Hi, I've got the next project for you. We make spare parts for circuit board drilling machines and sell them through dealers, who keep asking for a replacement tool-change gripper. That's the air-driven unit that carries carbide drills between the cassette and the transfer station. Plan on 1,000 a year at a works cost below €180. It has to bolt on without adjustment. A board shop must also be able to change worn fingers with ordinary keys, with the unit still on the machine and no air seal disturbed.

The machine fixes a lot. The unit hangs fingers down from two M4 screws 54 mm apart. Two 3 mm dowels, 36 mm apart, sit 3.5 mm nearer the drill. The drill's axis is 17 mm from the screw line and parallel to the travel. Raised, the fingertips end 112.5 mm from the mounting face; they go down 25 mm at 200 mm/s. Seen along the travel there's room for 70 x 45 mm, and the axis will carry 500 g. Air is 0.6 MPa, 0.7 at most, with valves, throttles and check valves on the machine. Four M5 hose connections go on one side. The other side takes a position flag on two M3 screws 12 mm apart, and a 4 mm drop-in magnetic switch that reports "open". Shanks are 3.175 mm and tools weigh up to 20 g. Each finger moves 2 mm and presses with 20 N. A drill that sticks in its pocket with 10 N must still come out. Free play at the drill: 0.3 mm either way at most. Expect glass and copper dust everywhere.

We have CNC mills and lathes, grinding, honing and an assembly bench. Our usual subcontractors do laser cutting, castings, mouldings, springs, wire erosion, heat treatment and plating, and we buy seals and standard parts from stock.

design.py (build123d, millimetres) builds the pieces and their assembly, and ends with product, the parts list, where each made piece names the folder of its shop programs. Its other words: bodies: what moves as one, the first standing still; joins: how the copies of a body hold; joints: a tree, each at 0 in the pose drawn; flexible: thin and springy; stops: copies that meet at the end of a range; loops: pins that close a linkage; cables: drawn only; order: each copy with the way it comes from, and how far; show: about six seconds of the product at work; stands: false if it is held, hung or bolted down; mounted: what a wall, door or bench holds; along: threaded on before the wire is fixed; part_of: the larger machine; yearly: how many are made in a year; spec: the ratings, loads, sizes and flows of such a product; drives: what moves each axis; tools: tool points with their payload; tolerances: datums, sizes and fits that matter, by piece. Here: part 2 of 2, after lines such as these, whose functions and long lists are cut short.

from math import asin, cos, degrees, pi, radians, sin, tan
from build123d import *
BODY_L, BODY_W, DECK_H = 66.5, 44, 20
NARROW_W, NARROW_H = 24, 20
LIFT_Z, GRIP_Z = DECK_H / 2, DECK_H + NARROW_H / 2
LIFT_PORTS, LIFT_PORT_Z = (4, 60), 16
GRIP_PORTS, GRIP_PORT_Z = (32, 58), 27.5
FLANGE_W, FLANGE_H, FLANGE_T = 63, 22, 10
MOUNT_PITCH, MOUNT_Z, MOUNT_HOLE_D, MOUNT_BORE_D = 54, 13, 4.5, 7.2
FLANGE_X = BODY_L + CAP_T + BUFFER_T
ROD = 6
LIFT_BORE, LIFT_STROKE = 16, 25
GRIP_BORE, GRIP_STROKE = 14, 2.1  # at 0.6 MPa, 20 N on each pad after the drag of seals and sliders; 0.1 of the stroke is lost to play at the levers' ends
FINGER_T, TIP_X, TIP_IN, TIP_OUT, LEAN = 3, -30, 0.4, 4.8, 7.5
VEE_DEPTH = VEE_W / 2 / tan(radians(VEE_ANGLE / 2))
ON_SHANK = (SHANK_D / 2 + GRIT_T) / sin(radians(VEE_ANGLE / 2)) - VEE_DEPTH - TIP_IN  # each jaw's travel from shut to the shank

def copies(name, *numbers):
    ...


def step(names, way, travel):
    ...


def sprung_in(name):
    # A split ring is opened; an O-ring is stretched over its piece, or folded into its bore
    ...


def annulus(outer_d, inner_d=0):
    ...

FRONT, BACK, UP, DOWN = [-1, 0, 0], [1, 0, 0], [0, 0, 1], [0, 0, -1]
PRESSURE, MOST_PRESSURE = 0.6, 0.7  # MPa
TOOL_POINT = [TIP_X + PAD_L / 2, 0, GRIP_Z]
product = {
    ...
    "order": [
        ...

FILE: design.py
        step("@lift plug", FRONT, 10),
        {"group": "front cap", "steps": [{"put": ["Front cap-1"]}, step(copies("Vent filter", 1, 2), BACK, 8)]},
        step("@front cap", FRONT, 10),
        step(copies("Cap screw", 5, 6, 7, 8), FRONT, 15),
        # Head, levers, gland and piston go in, and come out for service, as one cartridge.
        {"group": "head", "steps": [{"put": ["Head-1"]}, step(copies("Plate dowel", 1, 2), FRONT, 10)]},
        {"group": "cartridge", "steps": [
            {"put": ["Grip gland-1"]}, sprung_in("Rod seal-2"), sprung_in("Grip end seal-1"), step("Grip rod-1", FRONT, 30),
            step("Grip piston-1", BACK, 16), sprung_in("Grip magnet-1"), sprung_in("Grip wear ring-1"), sprung_in("Grip piston seal-1"),
            step("@head", FRONT, 12),
            # Each lever goes down to the floor of its room, then in against the rod's neck; there the pin's chamfer finds its bore.
            {"put": ["Lever-1"], "path": [[0, 1.6, 0], [-25, 0, 0]]},
            {"put": ["Lever-2"], "path": [[0, -1.6, 0], [-25, 0, 0]]},
            step(copies("Pivot pin", 1, 2), DOWN, 22)]},
        step("@cartridge", FRONT, 62),
        step(copies("Sunk screw", 1, 2), FRONT, 30),
        # For a finger change only the steps from here on are undone; the cylinder stays shut and the head stays set.
        {"group": "far jaw", "steps": [{"put": ["Far slider-1"]}, step("Finger-1", DOWN, 10), step("Finger screw-1", DOWN, 12)]},
        step("@far jaw", FRONT, 18),
        {"group": "near jaw", "steps": [{"put": ["Near slider-1"]}, step("Finger-2", DOWN, 10), step("Finger screw-2", DOWN, 12)]},
        step("@near jaw", FRONT, 18),
        step("Front plate-1", FRONT, 35),
        step(copies("Head screw", 1, 2) + copies("Plate screw", 1, 2), FRONT, 60),
    ],
    # One tool change: open, lower, grip the shank, raise; lower, let go, raise, shut.
    "show": [
        {"move": {"grip": GRIP_STROKE}, "seconds": 0.6},
        {"move": {"lift": LIFT_STROKE}, "seconds": 0.9},
        {"move": {"grip": ON_SHANK}, "seconds": 0.6},
        {"move": {"lift": 0}, "seconds": 0.9},
        {"move": {"lift": LIFT_STROKE}, "seconds": 0.9},
        {"move": {"grip": GRIP_STROKE}, "seconds": 0.6},
        {"move": {"lift": 0}, "seconds": 0.9},
        {"move": {"grip": 0}, "seconds": 0.6},
    ],
    "spec": {
        "size": [FLANGE_X + FLANGE_T - TIP_X, FLANGE_W, DECK_H + NARROW_H],
        "grams": 390,
        "mates": [["Body-1", "M5"], ["Flange-1", f"holes {MOUNT_PITCH}"]],
        "work": [
            {"drive": "grip", "by": "fluid", "out": "far jaw", "travel": GRIP_STROKE, "newtons": 20, "rated": round(PRESSURE * annulus(GRIP_BORE, ROD))},
            {"drive": "lift", "by": "fluid", "out": "lift", "travel": LIFT_STROKE, "newtons": 10, "rated": round(PRESSURE * annulus(LIFT_BORE, ROD))},
        ],
        "loads": [
            {"in": "Body-1", "bar": 10 * MOST_PRESSURE},
            *[{"on": finger, "newtons": round(MOST_PRESSURE * annulus(GRIP_BORE, ROD) / 2), "way": [0, side, 0],
               "at": [TOOL_POINT[0], side * (TIP_IN + VEE_DEPTH), GRIP_Z]} for finger, side in (("Finger-1", 1), ("Finger-2", -1))],
        ],
        "flows": [
            *[{"of": "air", "bar": 10 * PRESSURE, "in": [x, 1 - BODY_W / 2, LIFT_PORT_Z], "out": [x, 0, LIFT_PORT_Z], "bore": 1} for x in LIFT_PORTS],
            *[{"of": "air", "bar": 10 * PRESSURE, "in": [x, 1 - NARROW_W / 2, GRIP_PORT_Z], "out": [x, 0, GRIP_Z - GRIP_BORE / 2 + 1], "bore": 1} for x in GRIP_PORTS],
        ],
    },
}
